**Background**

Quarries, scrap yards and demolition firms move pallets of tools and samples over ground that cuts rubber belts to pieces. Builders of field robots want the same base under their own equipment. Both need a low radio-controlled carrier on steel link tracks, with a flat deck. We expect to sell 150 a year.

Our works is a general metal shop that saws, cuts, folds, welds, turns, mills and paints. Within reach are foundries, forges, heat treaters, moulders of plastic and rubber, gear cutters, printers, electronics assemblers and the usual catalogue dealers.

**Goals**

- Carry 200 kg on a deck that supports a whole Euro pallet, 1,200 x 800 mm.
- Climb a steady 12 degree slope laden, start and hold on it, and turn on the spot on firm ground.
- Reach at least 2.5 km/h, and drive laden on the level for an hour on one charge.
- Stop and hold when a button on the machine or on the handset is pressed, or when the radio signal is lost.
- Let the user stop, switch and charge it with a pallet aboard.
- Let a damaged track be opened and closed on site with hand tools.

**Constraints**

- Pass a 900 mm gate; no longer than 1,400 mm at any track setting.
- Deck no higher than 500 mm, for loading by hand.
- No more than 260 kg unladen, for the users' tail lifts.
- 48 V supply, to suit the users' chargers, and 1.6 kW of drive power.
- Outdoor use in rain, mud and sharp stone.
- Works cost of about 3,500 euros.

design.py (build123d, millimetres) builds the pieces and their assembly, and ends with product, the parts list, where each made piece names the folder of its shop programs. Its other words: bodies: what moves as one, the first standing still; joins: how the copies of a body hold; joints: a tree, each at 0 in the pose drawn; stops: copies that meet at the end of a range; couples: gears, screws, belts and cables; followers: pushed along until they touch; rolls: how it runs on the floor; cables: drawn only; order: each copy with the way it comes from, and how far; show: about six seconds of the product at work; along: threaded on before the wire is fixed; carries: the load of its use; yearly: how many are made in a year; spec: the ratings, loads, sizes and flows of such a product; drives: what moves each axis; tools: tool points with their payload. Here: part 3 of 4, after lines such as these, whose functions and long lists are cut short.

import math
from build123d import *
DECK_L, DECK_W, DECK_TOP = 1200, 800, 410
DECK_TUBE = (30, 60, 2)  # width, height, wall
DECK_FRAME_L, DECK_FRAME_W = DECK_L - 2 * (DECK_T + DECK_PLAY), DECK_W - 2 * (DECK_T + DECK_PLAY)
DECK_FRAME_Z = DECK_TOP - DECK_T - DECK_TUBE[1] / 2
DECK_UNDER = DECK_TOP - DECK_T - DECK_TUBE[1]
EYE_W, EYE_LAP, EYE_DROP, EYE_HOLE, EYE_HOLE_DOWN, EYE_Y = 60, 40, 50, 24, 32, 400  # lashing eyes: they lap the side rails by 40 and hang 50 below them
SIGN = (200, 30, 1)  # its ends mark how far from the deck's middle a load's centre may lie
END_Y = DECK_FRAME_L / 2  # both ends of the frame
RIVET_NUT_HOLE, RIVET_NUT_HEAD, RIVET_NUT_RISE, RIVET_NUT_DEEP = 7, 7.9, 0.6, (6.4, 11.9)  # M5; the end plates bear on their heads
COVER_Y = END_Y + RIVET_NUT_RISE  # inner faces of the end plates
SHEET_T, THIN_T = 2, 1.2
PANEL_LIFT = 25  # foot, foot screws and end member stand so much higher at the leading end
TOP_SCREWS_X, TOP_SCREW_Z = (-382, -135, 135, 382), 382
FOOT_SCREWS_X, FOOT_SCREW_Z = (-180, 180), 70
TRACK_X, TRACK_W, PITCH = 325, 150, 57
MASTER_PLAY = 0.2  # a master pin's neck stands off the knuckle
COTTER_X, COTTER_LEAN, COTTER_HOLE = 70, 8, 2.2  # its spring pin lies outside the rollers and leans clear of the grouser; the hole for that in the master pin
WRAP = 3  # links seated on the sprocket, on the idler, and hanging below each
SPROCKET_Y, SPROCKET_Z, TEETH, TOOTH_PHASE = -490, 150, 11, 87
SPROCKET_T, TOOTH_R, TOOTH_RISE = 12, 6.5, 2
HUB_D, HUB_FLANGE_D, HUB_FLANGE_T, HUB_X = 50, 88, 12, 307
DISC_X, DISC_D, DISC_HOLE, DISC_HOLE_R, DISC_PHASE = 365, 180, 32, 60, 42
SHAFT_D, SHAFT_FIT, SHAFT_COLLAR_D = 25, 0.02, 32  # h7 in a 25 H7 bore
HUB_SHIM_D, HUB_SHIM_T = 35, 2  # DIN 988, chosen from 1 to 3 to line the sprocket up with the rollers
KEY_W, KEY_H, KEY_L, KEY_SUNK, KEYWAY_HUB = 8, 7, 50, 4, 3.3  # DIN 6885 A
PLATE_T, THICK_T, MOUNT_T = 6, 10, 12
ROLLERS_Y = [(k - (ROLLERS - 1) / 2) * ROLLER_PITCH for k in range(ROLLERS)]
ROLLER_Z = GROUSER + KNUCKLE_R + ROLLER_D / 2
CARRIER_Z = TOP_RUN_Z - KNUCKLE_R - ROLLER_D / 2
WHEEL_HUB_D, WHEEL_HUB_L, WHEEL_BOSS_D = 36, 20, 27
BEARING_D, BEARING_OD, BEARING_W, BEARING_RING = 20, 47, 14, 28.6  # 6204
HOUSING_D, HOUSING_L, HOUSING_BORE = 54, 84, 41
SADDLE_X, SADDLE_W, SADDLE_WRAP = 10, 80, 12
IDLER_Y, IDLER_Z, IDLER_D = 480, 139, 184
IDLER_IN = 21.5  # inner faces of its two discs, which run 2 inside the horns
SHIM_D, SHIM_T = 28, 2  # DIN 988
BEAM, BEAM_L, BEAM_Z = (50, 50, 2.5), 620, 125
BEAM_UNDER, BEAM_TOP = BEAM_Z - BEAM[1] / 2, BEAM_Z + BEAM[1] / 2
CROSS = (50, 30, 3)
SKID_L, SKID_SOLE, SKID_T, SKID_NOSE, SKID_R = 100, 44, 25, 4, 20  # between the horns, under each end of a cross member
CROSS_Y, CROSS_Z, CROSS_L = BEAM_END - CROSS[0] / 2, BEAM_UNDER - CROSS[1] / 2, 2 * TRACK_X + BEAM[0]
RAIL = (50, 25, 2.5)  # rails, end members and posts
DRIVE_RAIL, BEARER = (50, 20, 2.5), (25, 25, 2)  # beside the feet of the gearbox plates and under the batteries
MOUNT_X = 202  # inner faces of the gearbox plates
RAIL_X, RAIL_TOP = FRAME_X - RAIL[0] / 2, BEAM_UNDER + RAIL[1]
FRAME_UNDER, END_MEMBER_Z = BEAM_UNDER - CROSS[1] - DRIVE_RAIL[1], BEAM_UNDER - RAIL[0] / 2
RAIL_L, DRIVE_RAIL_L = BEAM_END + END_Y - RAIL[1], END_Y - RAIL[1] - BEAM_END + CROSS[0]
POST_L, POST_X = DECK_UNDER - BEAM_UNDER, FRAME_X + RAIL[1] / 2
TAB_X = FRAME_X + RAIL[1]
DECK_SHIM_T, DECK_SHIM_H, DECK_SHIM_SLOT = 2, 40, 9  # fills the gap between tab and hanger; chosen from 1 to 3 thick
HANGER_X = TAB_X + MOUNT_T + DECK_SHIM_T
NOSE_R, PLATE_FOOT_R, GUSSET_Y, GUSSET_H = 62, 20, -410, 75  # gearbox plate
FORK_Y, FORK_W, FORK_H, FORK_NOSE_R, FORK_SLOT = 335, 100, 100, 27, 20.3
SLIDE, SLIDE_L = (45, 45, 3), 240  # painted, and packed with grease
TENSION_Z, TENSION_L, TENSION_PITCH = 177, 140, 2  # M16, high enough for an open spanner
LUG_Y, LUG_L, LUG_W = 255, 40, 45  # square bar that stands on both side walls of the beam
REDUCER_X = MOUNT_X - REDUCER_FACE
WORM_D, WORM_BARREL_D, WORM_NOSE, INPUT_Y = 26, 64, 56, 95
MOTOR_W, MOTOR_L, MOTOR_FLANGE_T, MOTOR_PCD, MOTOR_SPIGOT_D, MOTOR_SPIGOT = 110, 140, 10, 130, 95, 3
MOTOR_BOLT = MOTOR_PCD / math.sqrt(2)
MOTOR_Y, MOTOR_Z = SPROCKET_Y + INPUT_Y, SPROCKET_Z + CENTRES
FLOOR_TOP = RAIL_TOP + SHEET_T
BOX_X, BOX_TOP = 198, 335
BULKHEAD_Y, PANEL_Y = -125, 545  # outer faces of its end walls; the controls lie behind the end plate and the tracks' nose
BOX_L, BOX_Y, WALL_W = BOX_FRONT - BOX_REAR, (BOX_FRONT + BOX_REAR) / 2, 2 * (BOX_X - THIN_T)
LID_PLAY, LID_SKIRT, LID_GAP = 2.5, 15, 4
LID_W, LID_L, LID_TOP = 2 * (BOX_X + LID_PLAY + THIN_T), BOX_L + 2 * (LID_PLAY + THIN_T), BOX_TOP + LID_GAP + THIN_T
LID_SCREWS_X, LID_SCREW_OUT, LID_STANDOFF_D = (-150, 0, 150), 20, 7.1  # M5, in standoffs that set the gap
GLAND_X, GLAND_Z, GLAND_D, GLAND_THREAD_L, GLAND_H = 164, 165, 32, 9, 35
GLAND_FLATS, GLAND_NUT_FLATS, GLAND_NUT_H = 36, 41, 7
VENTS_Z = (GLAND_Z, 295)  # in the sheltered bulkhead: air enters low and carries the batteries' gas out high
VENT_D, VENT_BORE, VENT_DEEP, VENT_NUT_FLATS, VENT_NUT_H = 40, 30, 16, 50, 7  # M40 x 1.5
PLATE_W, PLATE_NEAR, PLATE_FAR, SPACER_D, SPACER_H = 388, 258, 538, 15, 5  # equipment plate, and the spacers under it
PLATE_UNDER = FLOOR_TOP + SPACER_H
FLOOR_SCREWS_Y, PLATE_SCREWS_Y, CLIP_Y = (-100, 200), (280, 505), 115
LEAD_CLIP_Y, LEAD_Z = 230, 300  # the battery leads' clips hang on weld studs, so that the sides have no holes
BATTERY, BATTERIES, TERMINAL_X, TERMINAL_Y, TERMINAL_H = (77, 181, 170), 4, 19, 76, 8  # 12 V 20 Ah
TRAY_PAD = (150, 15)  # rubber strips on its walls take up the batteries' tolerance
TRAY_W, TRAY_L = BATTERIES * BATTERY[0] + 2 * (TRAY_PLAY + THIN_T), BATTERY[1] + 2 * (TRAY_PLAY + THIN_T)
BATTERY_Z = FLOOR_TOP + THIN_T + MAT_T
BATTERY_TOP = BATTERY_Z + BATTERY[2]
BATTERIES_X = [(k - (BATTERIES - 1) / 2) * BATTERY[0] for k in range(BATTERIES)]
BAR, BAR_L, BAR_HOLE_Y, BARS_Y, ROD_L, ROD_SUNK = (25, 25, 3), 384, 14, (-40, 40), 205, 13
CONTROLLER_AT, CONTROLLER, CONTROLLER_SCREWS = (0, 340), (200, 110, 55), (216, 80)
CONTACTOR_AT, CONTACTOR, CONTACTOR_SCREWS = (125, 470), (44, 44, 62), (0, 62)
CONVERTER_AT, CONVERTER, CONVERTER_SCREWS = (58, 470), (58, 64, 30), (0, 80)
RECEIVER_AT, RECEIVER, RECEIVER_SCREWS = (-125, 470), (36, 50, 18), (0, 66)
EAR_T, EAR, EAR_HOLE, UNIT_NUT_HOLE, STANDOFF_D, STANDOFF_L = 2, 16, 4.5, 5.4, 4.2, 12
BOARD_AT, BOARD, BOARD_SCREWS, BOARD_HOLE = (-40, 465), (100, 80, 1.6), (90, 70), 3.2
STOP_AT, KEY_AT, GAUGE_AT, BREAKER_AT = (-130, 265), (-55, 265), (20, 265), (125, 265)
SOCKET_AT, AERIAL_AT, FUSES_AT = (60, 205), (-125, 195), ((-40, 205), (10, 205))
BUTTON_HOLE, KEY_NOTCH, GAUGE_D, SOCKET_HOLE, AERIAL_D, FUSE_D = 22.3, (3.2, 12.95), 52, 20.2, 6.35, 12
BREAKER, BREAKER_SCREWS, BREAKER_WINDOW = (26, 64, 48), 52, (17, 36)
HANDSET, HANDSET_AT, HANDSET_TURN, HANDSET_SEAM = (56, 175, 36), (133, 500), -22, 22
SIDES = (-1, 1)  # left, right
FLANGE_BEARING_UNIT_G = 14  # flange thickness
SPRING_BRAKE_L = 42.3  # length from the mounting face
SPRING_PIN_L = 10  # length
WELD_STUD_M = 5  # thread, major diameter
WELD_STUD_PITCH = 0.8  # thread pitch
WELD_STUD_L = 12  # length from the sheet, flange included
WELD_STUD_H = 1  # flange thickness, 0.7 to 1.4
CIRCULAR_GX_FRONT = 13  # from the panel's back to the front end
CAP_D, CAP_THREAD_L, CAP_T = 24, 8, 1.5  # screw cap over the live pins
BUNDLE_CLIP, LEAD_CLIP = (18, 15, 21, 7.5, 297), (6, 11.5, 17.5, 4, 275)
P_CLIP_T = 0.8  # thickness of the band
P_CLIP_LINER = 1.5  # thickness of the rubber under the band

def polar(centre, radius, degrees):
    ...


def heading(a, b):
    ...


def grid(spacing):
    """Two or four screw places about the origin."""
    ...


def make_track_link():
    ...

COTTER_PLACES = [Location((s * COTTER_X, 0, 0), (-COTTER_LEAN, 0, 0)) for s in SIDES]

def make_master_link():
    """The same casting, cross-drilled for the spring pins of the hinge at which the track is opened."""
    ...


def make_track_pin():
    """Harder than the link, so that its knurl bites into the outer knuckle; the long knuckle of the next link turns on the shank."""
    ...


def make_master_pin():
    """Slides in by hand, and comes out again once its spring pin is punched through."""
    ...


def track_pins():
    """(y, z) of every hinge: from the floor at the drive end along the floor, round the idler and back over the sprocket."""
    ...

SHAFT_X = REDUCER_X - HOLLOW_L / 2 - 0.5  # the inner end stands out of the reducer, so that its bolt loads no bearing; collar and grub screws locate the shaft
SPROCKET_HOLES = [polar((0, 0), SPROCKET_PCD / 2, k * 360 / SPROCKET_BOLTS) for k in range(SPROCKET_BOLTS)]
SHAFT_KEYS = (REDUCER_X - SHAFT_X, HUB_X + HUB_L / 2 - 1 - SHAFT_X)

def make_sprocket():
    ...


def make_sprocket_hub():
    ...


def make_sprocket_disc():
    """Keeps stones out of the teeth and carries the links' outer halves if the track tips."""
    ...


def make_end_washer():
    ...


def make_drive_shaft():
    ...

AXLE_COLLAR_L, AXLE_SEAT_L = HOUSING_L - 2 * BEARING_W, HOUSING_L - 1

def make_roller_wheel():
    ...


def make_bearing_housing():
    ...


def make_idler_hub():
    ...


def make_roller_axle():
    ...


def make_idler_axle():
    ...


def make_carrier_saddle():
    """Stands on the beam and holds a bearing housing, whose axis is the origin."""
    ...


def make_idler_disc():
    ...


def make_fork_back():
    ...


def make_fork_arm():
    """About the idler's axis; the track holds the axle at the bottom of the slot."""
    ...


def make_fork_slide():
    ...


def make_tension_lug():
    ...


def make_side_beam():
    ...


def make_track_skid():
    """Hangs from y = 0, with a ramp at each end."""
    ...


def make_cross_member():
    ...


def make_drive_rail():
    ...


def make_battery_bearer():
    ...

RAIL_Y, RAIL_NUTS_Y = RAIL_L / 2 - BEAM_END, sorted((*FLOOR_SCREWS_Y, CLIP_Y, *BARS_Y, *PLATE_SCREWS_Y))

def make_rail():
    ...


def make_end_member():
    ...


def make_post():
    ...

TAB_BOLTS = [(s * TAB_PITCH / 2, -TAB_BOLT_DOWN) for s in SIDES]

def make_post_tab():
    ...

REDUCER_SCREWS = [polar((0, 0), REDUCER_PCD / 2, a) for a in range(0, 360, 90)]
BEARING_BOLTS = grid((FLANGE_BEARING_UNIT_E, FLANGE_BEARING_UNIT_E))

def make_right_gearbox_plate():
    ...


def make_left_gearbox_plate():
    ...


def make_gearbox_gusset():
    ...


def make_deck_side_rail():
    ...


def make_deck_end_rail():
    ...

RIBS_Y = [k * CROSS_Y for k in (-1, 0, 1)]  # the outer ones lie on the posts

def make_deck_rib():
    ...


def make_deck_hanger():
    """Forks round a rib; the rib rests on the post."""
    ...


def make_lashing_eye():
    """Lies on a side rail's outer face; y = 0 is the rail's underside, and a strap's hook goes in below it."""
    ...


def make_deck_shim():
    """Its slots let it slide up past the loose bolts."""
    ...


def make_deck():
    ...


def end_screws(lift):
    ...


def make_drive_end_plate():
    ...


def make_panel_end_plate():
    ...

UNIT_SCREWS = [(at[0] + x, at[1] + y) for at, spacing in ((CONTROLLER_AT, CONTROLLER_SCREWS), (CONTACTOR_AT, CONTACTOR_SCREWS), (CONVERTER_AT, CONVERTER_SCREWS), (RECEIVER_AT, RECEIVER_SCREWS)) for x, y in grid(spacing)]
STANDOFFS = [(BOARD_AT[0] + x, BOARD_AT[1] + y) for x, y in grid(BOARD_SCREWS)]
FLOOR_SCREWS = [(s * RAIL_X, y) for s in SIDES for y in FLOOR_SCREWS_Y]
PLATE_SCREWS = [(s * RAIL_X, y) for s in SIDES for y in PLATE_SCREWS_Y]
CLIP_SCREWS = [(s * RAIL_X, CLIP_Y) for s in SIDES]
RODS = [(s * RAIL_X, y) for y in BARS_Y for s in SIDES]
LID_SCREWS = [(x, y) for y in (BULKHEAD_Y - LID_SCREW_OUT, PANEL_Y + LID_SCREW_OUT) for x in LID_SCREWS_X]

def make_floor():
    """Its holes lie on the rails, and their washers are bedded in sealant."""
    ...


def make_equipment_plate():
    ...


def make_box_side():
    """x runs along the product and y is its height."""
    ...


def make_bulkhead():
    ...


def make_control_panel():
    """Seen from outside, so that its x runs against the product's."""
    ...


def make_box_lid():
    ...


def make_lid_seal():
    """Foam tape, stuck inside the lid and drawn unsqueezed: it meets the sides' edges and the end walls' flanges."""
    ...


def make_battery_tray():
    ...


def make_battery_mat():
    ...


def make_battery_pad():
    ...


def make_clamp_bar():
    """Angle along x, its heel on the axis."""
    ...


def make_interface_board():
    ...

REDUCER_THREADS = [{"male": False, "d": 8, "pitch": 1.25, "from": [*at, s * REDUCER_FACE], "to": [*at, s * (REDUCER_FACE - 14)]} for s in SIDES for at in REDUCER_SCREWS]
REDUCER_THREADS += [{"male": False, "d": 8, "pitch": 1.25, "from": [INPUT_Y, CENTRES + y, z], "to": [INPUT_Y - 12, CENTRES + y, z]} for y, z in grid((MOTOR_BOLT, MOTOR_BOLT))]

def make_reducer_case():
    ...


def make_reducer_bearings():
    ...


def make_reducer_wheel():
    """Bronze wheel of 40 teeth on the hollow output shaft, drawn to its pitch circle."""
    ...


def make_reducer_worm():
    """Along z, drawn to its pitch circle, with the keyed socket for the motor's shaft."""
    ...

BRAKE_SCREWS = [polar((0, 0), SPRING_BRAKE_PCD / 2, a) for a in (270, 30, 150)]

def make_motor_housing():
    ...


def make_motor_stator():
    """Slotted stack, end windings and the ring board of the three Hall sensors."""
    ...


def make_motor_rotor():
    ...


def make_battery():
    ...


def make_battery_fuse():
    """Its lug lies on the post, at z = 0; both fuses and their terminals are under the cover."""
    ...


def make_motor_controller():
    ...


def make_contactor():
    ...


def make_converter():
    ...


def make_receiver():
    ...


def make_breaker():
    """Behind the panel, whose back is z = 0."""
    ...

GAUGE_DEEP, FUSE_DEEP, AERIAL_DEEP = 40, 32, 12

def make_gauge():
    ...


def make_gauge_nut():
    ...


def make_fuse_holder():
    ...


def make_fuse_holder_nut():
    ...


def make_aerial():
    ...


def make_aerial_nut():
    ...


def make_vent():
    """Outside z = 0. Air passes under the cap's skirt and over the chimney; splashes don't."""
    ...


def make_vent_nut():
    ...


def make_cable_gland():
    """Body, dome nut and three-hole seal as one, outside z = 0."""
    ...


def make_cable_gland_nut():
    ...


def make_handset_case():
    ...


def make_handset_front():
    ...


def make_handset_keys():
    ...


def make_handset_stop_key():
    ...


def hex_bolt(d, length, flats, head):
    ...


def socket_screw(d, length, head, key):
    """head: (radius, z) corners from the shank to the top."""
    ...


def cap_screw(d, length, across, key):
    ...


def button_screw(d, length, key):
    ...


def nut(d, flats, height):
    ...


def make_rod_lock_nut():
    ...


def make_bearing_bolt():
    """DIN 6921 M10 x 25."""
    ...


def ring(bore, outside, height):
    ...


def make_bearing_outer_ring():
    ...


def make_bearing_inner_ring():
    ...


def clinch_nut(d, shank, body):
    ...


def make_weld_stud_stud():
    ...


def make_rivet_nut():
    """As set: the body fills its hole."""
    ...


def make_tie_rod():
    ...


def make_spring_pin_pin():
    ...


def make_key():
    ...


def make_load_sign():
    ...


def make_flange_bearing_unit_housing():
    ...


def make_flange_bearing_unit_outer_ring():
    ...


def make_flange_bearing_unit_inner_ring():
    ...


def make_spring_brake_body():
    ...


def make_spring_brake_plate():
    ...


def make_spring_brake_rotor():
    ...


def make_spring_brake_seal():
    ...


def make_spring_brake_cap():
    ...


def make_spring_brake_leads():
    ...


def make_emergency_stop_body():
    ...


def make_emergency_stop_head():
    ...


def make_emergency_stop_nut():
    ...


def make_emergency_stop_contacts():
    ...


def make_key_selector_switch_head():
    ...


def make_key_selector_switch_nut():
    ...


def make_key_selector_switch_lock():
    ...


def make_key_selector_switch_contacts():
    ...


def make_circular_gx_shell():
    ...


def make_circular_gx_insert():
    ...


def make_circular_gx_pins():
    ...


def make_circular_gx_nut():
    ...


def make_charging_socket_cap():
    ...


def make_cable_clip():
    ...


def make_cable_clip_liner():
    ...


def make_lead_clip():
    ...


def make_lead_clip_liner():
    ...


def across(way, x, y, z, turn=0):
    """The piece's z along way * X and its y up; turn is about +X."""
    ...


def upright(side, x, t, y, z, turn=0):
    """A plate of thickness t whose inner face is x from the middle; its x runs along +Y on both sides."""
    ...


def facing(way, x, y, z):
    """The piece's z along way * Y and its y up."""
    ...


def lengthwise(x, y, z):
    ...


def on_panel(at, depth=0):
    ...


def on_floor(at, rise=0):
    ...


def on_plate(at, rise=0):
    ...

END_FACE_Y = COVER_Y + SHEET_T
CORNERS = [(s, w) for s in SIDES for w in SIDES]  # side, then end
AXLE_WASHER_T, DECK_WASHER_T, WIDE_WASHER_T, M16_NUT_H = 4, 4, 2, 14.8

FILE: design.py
BOARD_Z = PLATE_UNDER + STANDOFF_L
CLIP_SEAT = FLOOR_TOP + WIDE_WASHER_T  # a washer bridges the floor's hole
CLIP_X, CLIP_Z, CLIP_LEGS = RAIL_X - BUNDLE_CLIP[1], CLIP_SEAT + BUNDLE_CLIP[0] / 2 + P_CLIP_LINER + P_CLIP_T, 2 * P_CLIP_T + 0.2
LEAD_X = WALL_W / 2 - WELD_STUD_H - LEAD_CLIP[0] / 2 - P_CLIP_LINER - P_CLIP_T
PLUS_POST = (BATTERIES_X[-1] + TERMINAL_X, TERMINAL_Y, BATTERY_TOP + TERMINAL_H)

HINGES = track_pins()
LINKS = len(HINGES)
MASTER = LINKS - WRAP - 1  # this hinge lies behind the sprocket, where both its pins have room to come out
TRACK_PLACES = [[Location((s * TRACK_X, *a), (heading(a, b), 0, 0)) for a, b in zip(HINGES, HINGES[1:] + HINGES[:1])] for s in SIDES]
LINK_PLACES = [place for track in TRACK_PLACES for place in track[MASTER + 1:] + track[:MASTER]]
MASTER_PLACES = [track[MASTER] for track in TRACK_PLACES]
ROLLER_AXES = [(y, ROLLER_Z) for y in ROLLERS_Y] + [(0, CARRIER_Z)]
ROLLER_PLACES = [Pos(s * TRACK_X, y, z) for s in SIDES for y, z in ROLLER_AXES]
IDLER_PLACES = [Pos(s * TRACK_X, IDLER_Y, IDLER_Z) for s in SIDES]
BEARING_PLACES = [place * across(w, AXLE_COLLAR_L / 2, 0, 0) for place in ROLLER_PLACES + IDLER_PLACES for w in SIDES]
WHEEL_PLACES = [place * across(w, HOUSING_L / 2, 0, 0) for place in ROLLER_PLACES for w in SIDES]
AXLE_ENDS = [place * Pos(0, 0, WHEEL_HUB_L) for place in WHEEL_PLACES] + [place * across(w, FORK_W / 2, 0, 0) for place in IDLER_PLACES for w in SIDES]
OUTPUTS = [across(s, 0, SPROCKET_Y, SPROCKET_Z, TOOTH_PHASE - 90) for s in SIDES]  # z is the distance from the middle
SHAFT_ENDS = [(place * Location((0, 0, SHAFT_X), (180, 0, 0)), place * Pos(0, 0, DISC_X + PLATE_T)) for place in OUTPUTS]  # inner, outer
PLATE_FACES = [across(s, MOUNT_X + MOUNT_T, SPROCKET_Y, SPROCKET_Z) for s in SIDES]
BEARING_UNITS = [place * Rot(0, 0, 180) for place in PLATE_FACES]  # grease nipples up
REDUCERS = [across(1, s * REDUCER_X, SPROCKET_Y, SPROCKET_Z) for s in SIDES]
MOTORS = [facing(1, s * REDUCER_X, MOTOR_Y, MOTOR_Z) for s in SIDES]
BRAKES = [place * Location((0, 0, MOTOR_L), (0, 0, 180)) for place in MOTORS]  # leads up
CLIP_PLACES = [Location((s * CLIP_X, CLIP_Y, CLIP_SEAT), (0, 0, 90 - s * 90)) for s in SIDES]
LEAD_SEATS = [across(-s, -WALL_W / 2, LEAD_CLIP_Y, LEAD_Z - LEAD_CLIP[1]) for s in SIDES]
LEAD_CLIP_PLACES = [place * Location((0, LEAD_CLIP[1], WELD_STUD_H), (0, 0, -90)) for place in LEAD_SEATS]
GLAND_PLACES = [facing(-1, s * GLAND_X, BULKHEAD_Y, GLAND_Z) for s in SIDES]
VENT_PLACES = [facing(-1, 0, BULKHEAD_Y, z) for z in VENTS_Z]
BEHIND_WALL = Location((0, 0, -SHEET_T), (180, 0, 0))
HANGER_PLACES = [across(s, HANGER_X, w * CROSS_Y, DECK_UNDER) for s, w in CORNERS]
END_LIFTS = (0, PANEL_LIFT)
PAD_Z = BATTERY_Z + TRAY_PAD[1] / 2
PAD_PLACES = [facing(-w, s * BATTERY[0], w * (TRAY_L / 2 - THIN_T), PAD_Z) for s, w in CORNERS] + [across(-s, THIN_T - TRAY_W / 2, 0, PAD_Z) for s in SIDES]
ROD_SEATS = [Pos(*at, z) for z in (FLOOR_TOP, BATTERY_TOP + BAR[2]) for at in RODS]
HANDSET_PLACE = Location((*HANDSET_AT, DECK_TOP), (0, 0, HANDSET_TURN))

RIVET_NUT_SETS = [  # the tube, the way its nuts come from, and their places
    *[(f"Rail-{i}", (0, 0, 1), [Pos(s * RAIL_X, y, RAIL_TOP) for y in RAIL_NUTS_Y]) for i, s in enumerate(SIDES, 1)],
    *[(f"End member-{i}", (0, w, 0), [facing(w, x, w * END_Y, FOOT_SCREW_Z + lift) for x in FOOT_SCREWS_X]) for i, (w, lift) in enumerate(zip(SIDES, END_LIFTS), 1)],
    *[(f"Deck end rail-{i}", (0, w, 0), [facing(w, x, w * END_Y, TOP_SCREW_Z) for x in TOP_SCREWS_X]) for i, w in enumerate(SIDES, 1)],
]
COVER_SCREW_SETS = {
    "floor": [on_floor(at, WIDE_WASHER_T) for at in FLOOR_SCREWS],
    "drive end": [facing(-1, x, -END_FACE_Y, z) for x, z in end_screws(0)],
    "panel end": [facing(1, x, END_FACE_Y, z) for x, z in end_screws(PANEL_LIFT)],
}

if __name__ == "__main__":
    link, pin, wheel, housing = make_track_link(), make_track_pin(), make_roller_wheel(), make_bearing_housing()
    outer_ring, inner_ring, roller_axle = make_bearing_outer_ring(), make_bearing_inner_ring(), make_roller_axle()
    cover_screw, unit_screw, rivet_nut = button_screw(5, 16, 3), button_screw(4, 8, 2.5), make_rivet_nut()
    axle_washer, wide_washer = ring(10.5, 28, AXLE_WASHER_T), ring(5.3, 15, WIDE_WASHER_T)
    m5_8, m5_20 = button_screw(5, 8, 3), button_screw(5, 20, 3)
    m8_20, m10_20, m10_25 = hex_bolt(8, 20, 13, 5.3), hex_bolt(10, 20, 16, 6.4), hex_bolt(10, 25, 16, 6.4)
    sunk_screw = socket_screw(8, 25, [(4, -4.96), (8.96, 0)], 5)
    assembly = Compound(children=[
        *[Pos(0, w * CROSS_Y, CROSS_Z) * make_cross_member() for w in SIDES],  # Cross member
        *[upright(s, TRACK_X - SKID_T / 2, SKID_T, w * CROSS_Y, BEAM_UNDER - CROSS[1]) * make_track_skid() for s, w in CORNERS],  # Track skid
        *[lengthwise(s * TRACK_X, 0, BEAM_Z) * make_side_beam() for s in SIDES],  # Side beam
        *[Pos(s * TRACK_X, 0, CARRIER_Z) * upright(w, SADDLE_X, PLATE_T, 0, 0) * make_carrier_saddle() for s, w in CORNERS],  # Carrier saddle
        *[place * across(1, 0, 0, 0) * housing for place in ROLLER_PLACES],  # Bearing housing
        *[facing(1, s * TRACK_X, LUG_Y, BEAM_TOP) * make_tension_lug() for s in SIDES],  # Tension lug
        *[lengthwise(s * RAIL_X, RAIL_Y, RAIL_TOP - RAIL[1] / 2) * make_rail() for s in SIDES],  # Rail
        *[Pos(0, y, RAIL_TOP - BEARER[1] / 2) * make_battery_bearer() for y in BARS_Y],  # Battery bearer
        *[lengthwise(s * (MOUNT_X - DRIVE_RAIL[0] / 2), RAIL[1] - END_Y + DRIVE_RAIL_L / 2, FRAME_UNDER + DRIVE_RAIL[1] / 2) * make_drive_rail() for s in SIDES],  # Drive rail
        *[facing(w, 0, w * (END_Y - RAIL[1] / 2), END_MEMBER_Z + lift) * make_end_member() for w, lift in zip(SIDES, END_LIFTS)],  # End member
        *[across(s, POST_X, w * CROSS_Y, BEAM_UNDER + POST_L / 2) * Rot(0, 0, 90) * make_post() for s, w in CORNERS],  # Post
        *[across(s, TAB_X, w * CROSS_Y, DECK_UNDER) * make_post_tab() for s, w in CORNERS],  # Post tab
        across(-1, MOUNT_X, SPROCKET_Y, SPROCKET_Z) * make_left_gearbox_plate(),  # Left gearbox plate-1
        across(1, MOUNT_X, SPROCKET_Y, SPROCKET_Z) * make_right_gearbox_plate(),  # Right gearbox plate-1
        *[facing(s, s * MOUNT_X, GUSSET_Y - s * PLATE_T / 2, FRAME_UNDER + DRIVE_RAIL[1]) * make_gearbox_gusset() for s in SIDES],  # Gearbox gusset
        *[place * outer_ring for place in BEARING_PLACES],  # Bearing outer ring
        *[place * inner_ring for place in BEARING_PLACES],  # Bearing inner ring
        *[place * across(1, 0, 0, 0) * roller_axle for place in ROLLER_PLACES],  # Roller axle
        *[place * wheel for place in WHEEL_PLACES],  # Roller wheel
        *[place * axle_washer for place in AXLE_ENDS],  # Axle washer
        *[place * Pos(0, 0, AXLE_WASHER_T) * m10_20 for place in AXLE_ENDS],  # Axle bolt
        *[place * across(1, 0, 0, 0) * make_idler_hub() for place in IDLER_PLACES],  # Idler hub
        *[place * upright(w, IDLER_IN, PLATE_T, 0, 0) * make_idler_disc() for place in IDLER_PLACES for w in SIDES],  # Idler disc
        *[place * across(1, 0, 0, 0) * make_idler_axle() for place in IDLER_PLACES],  # Idler axle

        *[place * across(w, HOUSING_L / 2, 0, 0) * ring(BEARING_D, SHIM_D, SHIM_T) for place in IDLER_PLACES for w in SIDES],  # Shim ring
        *[facing(1, s * TRACK_X, FORK_Y, IDLER_Z) * make_fork_back() for s in SIDES],  # Fork back
        *[place * upright(w, FORK_W / 2 - PLATE_T, PLATE_T, 0, 0) * make_fork_arm() for place in IDLER_PLACES for w in SIDES],  # Fork arm
        *[lengthwise(s * TRACK_X, FORK_Y - SLIDE_L / 2, BEAM_Z) * make_fork_slide() for s in SIDES],  # Fork slide
        *[facing(-1, s * TRACK_X, FORK_Y - TENSION_L, TENSION_Z) * hex_bolt(16, TENSION_L, 24, 10) for s in SIDES],  # Tension screw
        *[facing(-1, s * TRACK_X, LUG_Y, TENSION_Z) * nut(16, 24, M16_NUT_H) for s in SIDES],  # Lock nut
        *[place * make_reducer_case() for place in REDUCERS],  # Reducer case
        *[place * make_reducer_bearings() for place in REDUCERS],  # Reducer bearings
        *[place * Pos(0, 0, REDUCER_X) * make_reducer_wheel() for place in OUTPUTS],  # Reducer wheel
        *[place * Pos(0, 0, -INPUT_Y) * make_reducer_worm() for place in MOTORS],  # Reducer worm
        *[place * Pos(at) * sunk_screw for place in PLATE_FACES for at in REDUCER_SCREWS],  # Reducer screw
        *[place * make_motor_housing() for place in MOTORS],  # Motor housing
        *[place * make_motor_stator() for place in MOTORS],  # Motor stator
        *[place * make_motor_rotor() for place in MOTORS],  # Motor rotor
        *[place * Pos(*at, MOTOR_FLANGE_T) * cap_screw(8, 20, 13, 6) for place in MOTORS for at in grid((MOTOR_BOLT, MOTOR_BOLT))],  # Motor screw
        *[place * make_spring_brake_body() for place in BRAKES],  # Brake body
        *[place * make_spring_brake_plate() for place in BRAKES],  # Brake plate
        *[place * make_spring_brake_rotor() for place in BRAKES],  # Brake rotor
        *[place * make_spring_brake_leads() for place in BRAKES],  # Brake leads
        *[place * make_spring_brake_seal() for place in BRAKES],  # Brake seal
        *[place * make_spring_brake_cap() for place in BRAKES],  # Brake cap
        *[place * Pos(*at, MOTOR_L + SPRING_BRAKE_L) * cap_screw(4, 50, 7, 3) for place in MOTORS for at in BRAKE_SCREWS],  # Brake screw
        *[place * make_flange_bearing_unit_housing() for place in BEARING_UNITS],  # Flanged bearing housing
        *[place * make_flange_bearing_unit_outer_ring() for place in BEARING_UNITS],  # Flanged bearing outer ring
        *[place * make_flange_bearing_unit_inner_ring() for place in BEARING_UNITS],  # Flanged bearing inner ring
        *[place * Pos(*at, FLANGE_BEARING_UNIT_G) * make_bearing_bolt() for place in PLATE_FACES for at in BEARING_BOLTS],  # Bearing bolt
        *[place * Pos(0, 0, SHAFT_X) * make_drive_shaft() for place in OUTPUTS],  # Drive shaft
        *[place * Location(Plane(origin=(0, SHAFT_D / 2 - KEY_SUNK, SHAFT_X + z), x_dir=(0, 0, 1), z_dir=(0, 1, 0))) * make_key() for place in OUTPUTS for z in SHAFT_KEYS],  # Key
        *[place * Pos(0, 0, HUB_X - HUB_SHIM_T) * ring(SHAFT_D, HUB_SHIM_D, HUB_SHIM_T) for place in OUTPUTS],  # Hub shim
        *[place * Pos(0, 0, HUB_X) * make_sprocket_hub() for place in OUTPUTS],  # Sprocket hub
        *[place * Pos(0, 0, TRACK_X - SPROCKET_T / 2) * make_sprocket() for place in OUTPUTS],  # Sprocket
        *[place * Location((*at, TRACK_X - SPROCKET_T / 2), (180, 0, 0)) * m8_20 for place in OUTPUTS for at in SPROCKET_HOLES],  # Sprocket bolt
        *[upright(s, DISC_X, PLATE_T, SPROCKET_Y, SPROCKET_Z, DISC_PHASE) * make_sprocket_disc() for s in SIDES],  # Sprocket disc
        *[inner * make_end_washer() for inner, _ in SHAFT_ENDS],  # End washer
        *[outer * axle_washer for _, outer in SHAFT_ENDS],  # Disc washer
        *[place * Pos(0, 0, t) * m10_25 for ends in SHAFT_ENDS for place, t in zip(ends, (PLATE_T, AXLE_WASHER_T))],  # End bolt
        *[place * link for place in LINK_PLACES],  # Track link
        *[place * across(w, TRACK_W / 2, 0, 0) * pin for place in LINK_PLACES for w in SIDES],  # Track pin
        *[place * make_master_link() for place in MASTER_PLACES],  # Master link
        *[place * Rot(-COTTER_LEAN, 0, 0) * across(w, TRACK_W / 2 + MASTER_PLAY, 0, 0) * make_master_pin() for place in MASTER_PLACES for w in SIDES],  # Master pin
        *[place * cotter * Pos(0, 0, SPRING_PIN_L / 2) * make_spring_pin_pin() for place in MASTER_PLACES for cotter in COTTER_PLACES],  # Spring pin
        *[place * rivet_nut for _, _, places in RIVET_NUT_SETS for place in places],  # Rivet nut
        *[on_floor(at) * wide_washer for at in FLOOR_SCREWS + CLIP_SCREWS],  # Floor washer
        Pos(0, 0, RAIL_TOP) * make_floor(),  # Floor-1
        *[upright(s, WALL_W / 2, THIN_T, 0, 0) * make_box_side() for s in SIDES],  # Box side
        facing(-1, 0, BULKHEAD_Y + SHEET_T, 0) * make_bulkhead(),  # Bulkhead-1
        facing(1, 0, PANEL_Y - SHEET_T, 0) * make_control_panel(),  # Control panel-1
        *[place * make_weld_stud_stud() for place in LEAD_SEATS],  # Weld stud
        *[Pos(*at, BOX_TOP - SHEET_T) * ring(5, LID_STANDOFF_D, SHEET_T + LID_GAP) for at in LID_SCREWS],  # Lid standoff
        Location((0, BOX_Y, LID_TOP), (180, 0, 0)) * make_box_lid(),  # Box lid-1
        Pos(0, 0, BOX_TOP + LID_GAP) * make_lid_seal(),  # Lid seal-1
        *[Pos(*at, LID_TOP) * m5_8 for at in LID_SCREWS],  # Lid screw
        *[place * make_cable_gland() for place in GLAND_PLACES],  # Cable gland
        *[place * BEHIND_WALL * make_cable_gland_nut() for place in GLAND_PLACES],  # Cable gland nut
        *[place * make_vent() for place in VENT_PLACES],  # Vent
        *[place * BEHIND_WALL * make_vent_nut() for place in VENT_PLACES],  # Vent nut
        *[on_floor(at) * ring(5.3, SPACER_D, SPACER_H) for at in PLATE_SCREWS],  # Plate spacer
        Pos(0, 0, PLATE_UNDER) * make_equipment_plate(),  # Equipment plate-1
        *[on_plate(at) * m5_20 for at in PLATE_SCREWS],  # Plate screw
        Pos(0, 0, FLOOR_TOP) * make_battery_tray(),  # Battery tray-1
        Pos(0, 0, FLOOR_TOP + THIN_T) * make_battery_mat(),  # Battery mat-1
        *[place * make_battery_pad() for place in PAD_PLACES],  # Battery pad
        *[Pos(x, 0, BATTERY_Z) * make_battery() for x in BATTERIES_X],  # Battery
        Pos(PLUS_POST) * make_battery_fuse(),  # Battery fuse-1
        Pos(PLUS_POST) * Pos(0, 0, EAR_T) * m5_8,  # Fuse screw-1
        *[Pos(0, y - BAR_HOLE_Y, BATTERY_TOP) * make_clamp_bar() for y in BARS_Y],  # Clamp bar
        *[Pos(*at, RAIL_TOP - ROD_SUNK + ROD_L) * make_tie_rod() for at in RODS],  # Tie rod
        *[place * wide_washer for place in ROD_SEATS],  # Rod washer
        *[place * Pos(0, 0, WIDE_WASHER_T) * nut(5, 8, 4.7) for place in ROD_SEATS[:len(RODS)]],  # Rod nut
        *[place * Pos(0, 0, WIDE_WASHER_T) * make_rod_lock_nut() for place in ROD_SEATS[len(RODS):]],  # Rod lock nut
        *[place * make_cable_clip() for place in CLIP_PLACES],  # Cable clip
        *[place * make_cable_clip_liner() for place in CLIP_PLACES],  # Cable clip liner
        *[Pos(*at, CLIP_SEAT + CLIP_LEGS) * m5_20 for at in CLIP_SCREWS],  # Clip screw
        *[place * make_lead_clip() for place in LEAD_CLIP_PLACES],  # Lead clip
        *[place * make_lead_clip_liner() for place in LEAD_CLIP_PLACES],  # Lead clip liner
        *[place * Pos(0, 0, WELD_STUD_H + CLIP_LEGS) * make_rod_lock_nut() for place in LEAD_SEATS],  # Lead clip nut
        on_plate(CONTROLLER_AT) * make_motor_controller(),  # Motor controller-1
        on_plate(CONTACTOR_AT) * make_contactor(),  # Contactor-1
        on_plate(CONVERTER_AT) * make_converter(),  # Converter-1
        on_plate(RECEIVER_AT) * make_receiver(),  # Receiver-1
        *[on_plate(at, EAR_T) * unit_screw for at in UNIT_SCREWS],  # Unit screw
        *[Location((*at, PLATE_UNDER), (180, 0, 0)) * clinch_nut(4, UNIT_NUT_HOLE, 7.9) for at in UNIT_SCREWS],  # Unit nut
        *[Pos(*at, PLATE_UNDER) * ring(3, STANDOFF_D, STANDOFF_L) for at in STANDOFFS],  # Standoff
        Pos(*BOARD_AT, BOARD_Z) * make_interface_board(),  # Interface board-1
        *[Pos(*at, BOARD_Z + BOARD[2]) * button_screw(3, 6, 2) for at in STANDOFFS],  # Board screw
        *[Location((s * (DECK_FRAME_W - DECK_TUBE[0]) / 2, 0, DECK_FRAME_Z), (0, 0, -s * 90)) * make_deck_side_rail() for s in SIDES],  # Deck side rail
        *[Location((0, w * (END_Y - DECK_TUBE[0] / 2), DECK_FRAME_Z), (0, 0, 90 - w * 90)) * make_deck_end_rail() for w in SIDES],  # Deck end rail
        *[Pos(0, y, DECK_FRAME_Z) * make_deck_rib() for y in RIBS_Y],  # Deck rib
        *[place * make_deck_hanger() for place in HANGER_PLACES],  # Deck hanger
        *[upright(s, DECK_FRAME_W / 2, PLATE_T, w * EYE_Y, DECK_UNDER) * make_lashing_eye() for s, w in CORNERS],  # Lashing eye
        *[upright(s, DECK_FRAME_W / 2, SIGN[2], 0, DECK_FRAME_Z) * make_load_sign() for s in SIDES],  # Load sign
        Location((0, 0, DECK_TOP), (180, 0, 0)) * make_deck(),  # Deck-1
        *[place * Pos(0, 0, -DECK_SHIM_T) * make_deck_shim() for place in HANGER_PLACES],  # Deck shim
        *[place * Pos(*at, PLATE_T) * ring(8.4, 21, DECK_WASHER_T) for place in HANGER_PLACES for at in TAB_BOLTS],  # Deck washer
        *[place * Pos(*at, PLATE_T + DECK_WASHER_T) * m8_20 for place in HANGER_PLACES for at in TAB_BOLTS],  # Deck bolt
        facing(-1, 0, -COVER_Y, 0) * make_drive_end_plate(),  # Drive end plate-1
        facing(1, 0, COVER_Y, 0) * make_panel_end_plate(),  # Panel end plate-1
        *[place * cover_screw for places in COVER_SCREW_SETS.values() for place in places],  # Cover screw
        on_panel(STOP_AT) * make_emergency_stop_body(),  # Stop button body-1
        on_panel(STOP_AT) * make_emergency_stop_head(),  # Stop button head-1
        on_panel(STOP_AT) * make_emergency_stop_nut(),  # Stop button nut-1
        on_panel(STOP_AT) * make_emergency_stop_contacts(),  # Stop button contacts-1
        on_panel(KEY_AT) * make_key_selector_switch_head(),  # Key switch head-1
        on_panel(KEY_AT) * make_key_selector_switch_lock(),  # Key switch lock-1
        on_panel(KEY_AT) * make_key_selector_switch_nut(),  # Key switch nut-1
        on_panel(KEY_AT) * make_key_selector_switch_contacts(),  # Key switch contacts-1
        on_panel(SOCKET_AT, SHEET_T) * make_circular_gx_shell(),  # Charging socket shell-1
        on_panel(SOCKET_AT, SHEET_T) * make_circular_gx_insert(),  # Charging socket insert-1
        on_panel(SOCKET_AT, SHEET_T) * make_circular_gx_pins(),  # Charging socket pins-1
        on_panel(SOCKET_AT, SHEET_T) * make_circular_gx_nut(),  # Charging socket nut-1
        on_panel(SOCKET_AT, SHEET_T) * make_charging_socket_cap(),  # Charging socket cap-1
        on_panel(BREAKER_AT, SHEET_T) * make_breaker(),  # Breaker-1
        *[on_panel(BREAKER_AT) * Pos(at) * unit_screw for at in grid((0, BREAKER_SCREWS))],  # Breaker screw
        on_panel(GAUGE_AT) * make_gauge(),  # Battery gauge-1
        on_panel(GAUGE_AT) * BEHIND_WALL * make_gauge_nut(),  # Battery gauge nut-1
        *[on_panel(at) * make_fuse_holder() for at in FUSES_AT],  # Fuse holder
        *[on_panel(at) * BEHIND_WALL * make_fuse_holder_nut() for at in FUSES_AT],  # Fuse holder nut
        on_panel(AERIAL_AT) * make_aerial(),  # Aerial-1
        on_panel(AERIAL_AT) * BEHIND_WALL * make_aerial_nut(),  # Aerial nut-1
        HANDSET_PLACE * make_handset_case(),  # Handset case-1
        HANDSET_PLACE * make_handset_front(),  # Handset front-1
        HANDSET_PLACE * make_handset_keys(),  # Handset keys-1
        HANDSET_PLACE * make_handset_stop_key(),  # Handset stop key-1
    ])


# The product's description

HANDS = ("left", "right")
FROM_ABOVE, FROM_BELOW = [0, 0, 1], [0, 0, -1]


def copies(name, count, lot=0):
    """The names in the lot-th run of count copies."""
    return [f"{name}-{lot * count + k + 1}" for k in range(count)]


def one(name, lot=0):
    return f"{name}-{lot + 1}"


def each(names, lot=0):
    return [one(name, lot) for name in names]


def made(name, material="mild steel S235", finish="black paint", **more):
    return {name: {"folder": name.lower().replace(" ", "_"), "material": material, "finish": finish, **more}}


def bought(name, what, material=None, finish=None, grams=None, **more):
    return {name: {"bought": what, **({"material": material, "finish": finish, "grams": grams} if material else {}), **more}}


def thread(d, pitch, start, end, male=False):
    return {"male": male, "d": d, "pitch": pitch, "from": list(start), "to": list(end)}


def panel_thread(d, pitch, length, male=False):
    return [thread(d, pitch, (0, 0, 0), (0, 0, -length if male else length), male)]


def put(names, way=None, travel=None, **more):
    step = {"put": [names] if isinstance(names, str) else list(names), **more}
    return {**step, "from": list(way), "travel": travel} if way else step


def group(name, *steps):
    return {"group": name, "steps": list(steps)}


REDUCER_NAME = "worm gear reducer, size 63, 1:40, hollow output 25, spigot 80, 160 N m, worm's free end 19 x 30 with a hex 16"
MOTOR_NAME = "brushless motor 48 V 800 W, 3000 rpm, 2.5 N m, 110 flange, Hall sensors, rear shaft, IP54"
BRAKE_NAME = "spring-applied brake 4 N m, 24 V, bore 14, 87 x 42.3, flange, IP54 with sealing ring and cap"
BEARING_UNIT_NAME = "flanged bearing unit UCF205, shaft 25, bolts 70 apart"
STOP_NAME = "emergency stop button 22 mm, 40 mm head, twist release, 2 NC"
KEY_NAME = "panel key switch 22 mm, 2 positions, maintained, 1 NO"
SOCKET_NAME = "GX aviation connector, 20 mm panel socket, 2 pins, 250 V, 10 A"
CLIP_NAME, LEAD_CLIP_NAME = (f"P-clip {size[0]} mm, band 12 wide, rubber-lined steel, M5" for size in (BUNDLE_CLIP, LEAD_CLIP))
GAUGE_NAME = "battery gauge 48 V, round, 52 mm"
FUSE_NAME = "panel fuse holder with 5 x 20 ceramic fuse, 5 A"
AERIAL_NAME = "stub aerial 433 MHz with SMA bulkhead"
WASHER_NAME = "heavy washer DIN 7349 M5, 15 x 2, zinc steel"
AXLE_WASHER_NAME = "heavy washer DIN 6340 M10, 28 x 4, hardened"
HANDSET_NAME = "radio handset 433 MHz, 8 keys and a stop key, with its cells"
GLAND_NAME = "cable gland M32 x 1.5 with a three-hole seal, nylon, IP68"
VENT_NAME = "labyrinth vent M40 x 1.5, 7 cm2 open, nylon, IP55"

PIECES = {
    **made("Cross member"), **made("Side beam"), **made("Carrier saddle"), **made("Bearing housing", "structural steel S355"),
    **made("Tension lug", threads=[thread(16, TENSION_PITCH, (0, TENSION_Z - BEAM_TOP, 0), (0, TENSION_Z - BEAM_TOP, LUG_L))]),
    **made("Track skid", "structural steel S355"), **made("Rail"), **made("Battery bearer"), **made("Drive rail"), **made("End member"), **made("Post"), **made("Post tab"),
    **made("Left gearbox plate"), **made("Right gearbox plate"), **made("Gearbox gusset"),
    **made("Roller axle", "steel C45", "blackened steel"), **made("Roller wheel", "ductile iron"),
    **made("Idler hub", "structural steel S355"), **made("Idler disc"), **made("Idler axle", "steel C45", "blackened steel"), **made("Fork back"), **made("Fork arm"), **made("Fork slide"),
    **made("Drive shaft", "alloy steel 42CrMo4", "blackened steel"), **made("Sprocket hub", "steel C45"), **made("Sprocket", "steel C45"),
    **made("Sprocket disc"), **made("End washer"),
    **made("Track link", "alloy steel 42CrMo4"), **made("Track pin", "bolt steel 23MnB4", "blackened steel"),
    **made("Master link", "alloy steel 42CrMo4"), **made("Master pin", "bolt steel 23MnB4", "blackened steel"),
    **made("Bulkhead", "steel DC01"), **made("Control panel", "steel DC01"), **made("Box lid", "steel DC01"),
    **made("Floor", "steel DC01"), **made("Equipment plate", "steel DC01"), **made("Box side", "steel DC01"), **made("Battery tray", "steel DC01"),
    **made("Battery mat", "rubber EPDM", "black rubber"), **made("Battery pad", "rubber EPDM", "black rubber"),
    **made("Clamp bar"), **made("Interface board", "FR4", "green plastic"),
    **made("Deck side rail"), **made("Deck end rail"), **made("Deck rib"), **made("Deck hanger"), **made("Lashing eye"), **made("Deck shim"), **made("Deck", "structural steel S355"),
    **made("Drive end plate"), **made("Panel end plate"),
    **bought("Bearing outer ring", "BEARING 6204"), **bought("Bearing inner ring", "BEARING 6204"),
    **bought("Axle washer", AXLE_WASHER_NAME, "steel C45", "blackened steel", 16.6), **bought("Disc washer", AXLE_WASHER_NAME, "steel C45", "blackened steel", 16.6),
    **bought("Shim ring", "shim ring 20 x 28 x 2, steel, DIN 988", "steel", "bright steel", 4.735),
    **bought("Hub shim", "shim ring 25 x 35 x 2, steel, DIN 988", "steel", "bright steel", 7.4),
    **bought("Spring pin", "slotted spring pin ISO 8752 2 x 10, heavy duty, 2.82 kN", "spring steel", "oiled spring steel", 0.146, flexible=True),
    **bought("Deck washer", "heavy washer DIN 7349 M8, 21 x 4, zinc steel", "zinc steel", "zinc steel", 9.1),
    **bought("Key", "parallel key DIN6885 A 8 x 7 x 50, steel C45", "steel C45", "bright steel", 21.23),
    **bought("Axle bolt", "ISO4017 M10x20"), **bought("End bolt", "ISO4017 M10x25"),
    **bought("Bearing bolt", "hex flange bolt M10 x 25, class 8.8, zinc plated, DIN 6921", "steel, class 8.8", "zinc steel", 30.1, threads=[thread(10, 1.5, (0, 0, -3), (0, 0, -25), True)]),
    **bought("Sprocket bolt", "ISO4017 M8x20"), **bought("Deck bolt", "ISO4017 M8x20"),
    "Tension screw": {"bought": f"ISO4017 M16x{TENSION_L}", "finish": "blackened steel"}, "Lock nut": {"bought": "ISO4032 M16", "finish": "blackened steel"},
    "Cover screw": {"bought": "ISO7380 M5x16", "finish": "blackened steel"},
    **bought("Lid screw", "ISO7380 M5x8"), **bought("Lead clip nut", "ISO7040 M5"), **bought("Fuse screw", "ISO7380 M5x8"), **bought("Plate screw", "ISO7380 M5x20"),
    **bought("Reducer screw", "ISO10642 M8x25"), **bought("Motor screw", "ISO4762 M8x20"), **bought("Brake screw", "ISO4762 M4x50"),
    **bought("Clip screw", "ISO7380 M5x20"), **bought("Unit screw", "ISO7380 M4x8"), **bought("Breaker screw", "ISO7380 M4x8"), **bought("Board screw", "ISO7380 M3x6"),
    **bought("Weld stud", "weld stud M5 x 12, ISO 13918 PT, steel 4.8, copper plated", "mild steel S235", "copper plated steel", 1.62, threads=[thread(WELD_STUD_M, WELD_STUD_PITCH, (0, 0, 2), (0, 0, WELD_STUD_L), True)]),
    **bought("Unit nut", "CLINCH M4"), **bought("Standoff", f"STANDOFF M3x{STANDOFF_L}"), **bought("Lid standoff", f"STANDOFF M5x{SHEET_T + LID_GAP}"),
    **bought("Plate spacer", "round spacer M5 x 5, bore 5.3, outside 15, aluminium", "aluminium", "bright aluminium", 2.1),
    **bought("Lid seal", "self-adhesive closed-cell EPDM foam tape 10 x 6", "foam", "black rubber", 20),
    **bought("Cable gland", GLAND_NAME, "pa6", "black plastic", 35, threads=panel_thread(GLAND_D, 1.5, GLAND_THREAD_L, True)),
    **bought("Cable gland nut", GLAND_NAME, "pa6", "black plastic", 5.5, threads=panel_thread(GLAND_D, 1.5, GLAND_NUT_H)),
    **bought("Vent", VENT_NAME, "pa6", "black plastic", 28, threads=panel_thread(VENT_D, 1.5, VENT_DEEP, True)),
    **bought("Vent nut", VENT_NAME, "pa6", "black plastic", 7, threads=panel_thread(VENT_D, 1.5, VENT_NUT_H)),
    **bought("Rivet nut", "blind rivet nut M5, reduced head, sheet 0.5-3, steel", "zinc steel", "zinc steel", 1.64, threads=[thread(5, 0.8, *[(0, 0, -z) for z in RIVET_NUT_DEEP])]),
    **bought("Floor washer", WASHER_NAME, "zinc steel", "zinc steel", 2.43), **bought("Rod washer", WASHER_NAME, "zinc steel", "zinc steel", 2.43),
    **bought("Tie rod", f"ROD M5x{ROD_L}"), **bought("Rod nut", "ISO4032 M5"), **bought("Rod lock nut", "ISO7040 M5"),
    **bought("Reducer case", REDUCER_NAME, "aluminium A380", "bright aluminium", 2300, threads=REDUCER_THREADS),
    **bought("Reducer bearings", REDUCER_NAME, "bearing steel 100Cr6", "bright steel", 600),
    **bought("Reducer wheel", REDUCER_NAME, "bronze on steel", "brass", 2100),
    **bought("Reducer worm", REDUCER_NAME, "case-hardening steel 16MnCr5", "bright steel", 670),
    **bought("Motor housing", MOTOR_NAME, "aluminium", "black paint", 1300, threads=[thread(4, 0.7, (*at, MOTOR_L), (*at, MOTOR_L - 11)) for at in BRAKE_SCREWS]),
    **bought("Motor stator", MOTOR_NAME, "electrical steel and copper", "copper", 2200),
    **bought("Motor rotor", MOTOR_NAME, "steel with NdFeB magnets", "bright steel", 1500),
    **bought("Brake body", BRAKE_NAME, "mild steel S235", "zinc steel", 876), **bought("Brake plate", BRAKE_NAME, "mild steel S235", "nitrided grey steel", 207),
    **bought("Brake rotor", BRAKE_NAME, "steel hub, aluminium disc with linings", "black linings", 80),
    **bought("Brake leads", BRAKE_NAME, "copper wire in silicone", "red silicone", 0.31),
    **bought("Brake seal", BRAKE_NAME, "rubber NBR", "black rubber", 9), **bought("Brake cap", BRAKE_NAME, "pa6", "black plastic", 6),
    **bought("Flanged bearing housing", BEARING_UNIT_NAME, "cast iron", "black paint", 640),
    **bought("Flanged bearing outer ring", BEARING_UNIT_NAME, "bearing steel 100Cr6 with rubber seals", "bright steel", 105),
    **bought("Flanged bearing inner ring", BEARING_UNIT_NAME, "bearing steel 100Cr6", "bright steel", 86),
    **bought("Battery", "sealed lead-acid battery 12 V 20 Ah, 6-DZF-20", "lead in ABS", "dark green plastic", 6500, threads=[thread(5, 0.8, *[(s * TERMINAL_X, TERMINAL_Y, BATTERY[2] + z) for z in (TERMINAL_H, 0)]) for s in SIDES]),
    **bought("Battery fuse", "covered battery post fuse block, 58 V, 2 kA breaking, fuses 80 A and 10 A", "PA6 on copper", "red plastic", 60),
    **bought("Cable clip", CLIP_NAME, "zinc steel", "zinc steel", 7.3, flexible=True), **bought("Cable clip liner", CLIP_NAME, "rubber", "black rubber", 1.9, flexible=True),
    **bought("Lead clip", LEAD_CLIP_NAME, "zinc steel", "zinc steel", 4.4, flexible=True), **bought("Lead clip liner", LEAD_CLIP_NAME, "rubber", "black rubber", 0.7, flexible=True),
    **bought("Motor controller", "two-channel brushless motor controller 48 V, 25 A a channel, 50 A peak, with pre-charge from its key input", "aluminium", "bright aluminium", 1200),
    **bought("Contactor", "DC contactor 48 V 100 A, coil 24 V 5 W", "PA6", "black plastic", 300),
    **bought("Converter", "DC converter 48 V to 24 V, 5 A", "aluminium", "bright aluminium", 220),
    **bought("Receiver", "radio receiver 433 MHz, 5 V, two pulse outputs and a stop relay 30 V 5 A", "ABS", "black plastic", 30),
    **bought("Stop button body", STOP_NAME, "pa6", "black plastic", 14, threads=[thread(22, 1.5, (0, 0, -13), (0, 0, -0.5), True)]),
    **bought("Stop button head", STOP_NAME, "pa6", "red plastic", 14),
    **bought("Stop button nut", STOP_NAME, "pa6", "grey plastic", 4, threads=[thread(22, 1.5, (0, 0, -8), (0, 0, -2))]),
    **bought("Stop button contacts", STOP_NAME, "pa6", "grey plastic", 28),
    **bought("Key switch head", KEY_NAME, "pa6", "black plastic", 12, threads=[thread(22, 1.5, (0, 0, -2), (0, 0, -16), True)]),
    **bought("Key switch lock", KEY_NAME, "zinc alloy", "chrome", 24),
    **bought("Key switch nut", KEY_NAME, "pa6", "grey plastic", 2.5, threads=[thread(22, 1.5, (0, 0, -2), (0, 0, -7))]),
    **bought("Key switch contacts", KEY_NAME, "pa6", "grey plastic", 20),
    **bought("Charging socket shell", SOCKET_NAME, "zinc alloy, nickel plated", "nickel", 14.9, threads=[thread(20, 1, (0, 0, 0), (0, 0, 13), True)]),
    **bought("Charging socket insert", SOCKET_NAME, "phenolic", "black plastic", 2.4),
    **bought("Charging socket pins", SOCKET_NAME, "brass, silver plated", "brass", 1.54),
    **bought("Charging socket nut", "panel nut M20 x 1, 23 across flats", "brass, nickel plated", "nickel", 2.4, threads=[thread(20, 1, (0, 0, 2), (0, 0, 4))]),
    **bought("Charging socket cap", "screw cap M20 x 1 for a GX20 socket", "pa6", "black plastic", 2, threads=[thread(20, 1, (0, 0, CIRCULAR_GX_FRONT - CAP_THREAD_L), (0, 0, CIRCULAR_GX_FRONT))]),
    **bought("Breaker", "panel circuit breaker 63 A, 80 V DC, with sealed main switch toggle", "PA6", "black plastic", 110, threads=[thread(4, 0.7, (*at, 0), (*at, -8)) for at in grid((0, BREAKER_SCREWS))]),
    **bought("Battery gauge", GAUGE_NAME, "ABS", "black plastic", 70, threads=panel_thread(GAUGE_D, 1.5, GAUGE_DEEP / 2, True)),
    **bought("Battery gauge nut", GAUGE_NAME, "ABS", "black plastic", 6, threads=panel_thread(GAUGE_D, 1.5, 6)),

    **bought("Fuse holder", FUSE_NAME, "PA6", "black plastic", 8, threads=panel_thread(FUSE_D, 1, FUSE_DEEP / 2, True)),
    **bought("Fuse holder nut", FUSE_NAME, "PA6", "black plastic", 0.5, threads=panel_thread(FUSE_D, 1, 3)),
    **bought("Aerial", AERIAL_NAME, "TPU on brass", "black plastic", 9, threads=panel_thread(AERIAL_D, 0.7, AERIAL_DEEP, True)),
    **bought("Aerial nut", AERIAL_NAME, "brass", "brass", 0.4, threads=panel_thread(AERIAL_D, 0.7, 2)),
    **bought("Handset case", HANDSET_NAME, "ABS", "dark grey plastic", 170),
    **bought("Handset front", HANDSET_NAME, "ABS", "#e8502a plastic", 70),
    **bought("Handset keys", HANDSET_NAME, "silicone", "#8a6a78 plastic", 15),
    **bought("Handset stop key", HANDSET_NAME, "ABS", "red plastic", 2),
    **bought("Load sign", "self-adhesive aluminium sign 200 x 30 x 1, printed: load's centre between these ends, at most 500 mm above the deck", "aluminium", "bright aluminium", 16),
}

BODIES, JOINS, JOINTS, COUPLES, FOLLOWERS, STOPS, DRIVES = {"frame": copies("Cross member", 2)}, [], [], [], [], [], []
WELDING, RUNNING_GEAR, DRIVE_TRAIN, TRACKS = [], [], [], []  # parts of the order of assembly


def weld(piece, *others):
    JOINS.extend([piece, other, "weld"] for other in others)


def hinge(name, on, at, axis, members):
    BODIES[name] = members
    JOINTS.append({"name": name, "type": "hinge", "on": on, "moves": name, "at": list(at), "axis": list(axis)})


def bearing_steps(lot, axle, sleeve, axle_turns):
    """A bearing goes on each end of the axle and into the sleeve; only the rings that turn are pressed."""
    outer, inner = copies("Bearing outer ring", 2, lot), copies("Bearing inner ring", 2, lot)
    JOINS.extend([ring, axle if axle_turns else sleeve, "press"] for ring in (inner if axle_turns else outer))
    return [put([outer[0], inner[0]], (-1, 0, 0), 20), put(axle, (1, 0, 0), 130), put([outer[1], inner[1]], (1, 0, 0), 45)]


def outward(k, lean=0):
    """The way out of the loop, square to the link that begins at hinge k."""
    return (0, *[round(v, 4) for v in polar((0, 0), 1, heading(HINGES[k % LINKS], HINGES[(k + 1) % LINKS]) - 90 - lean)])
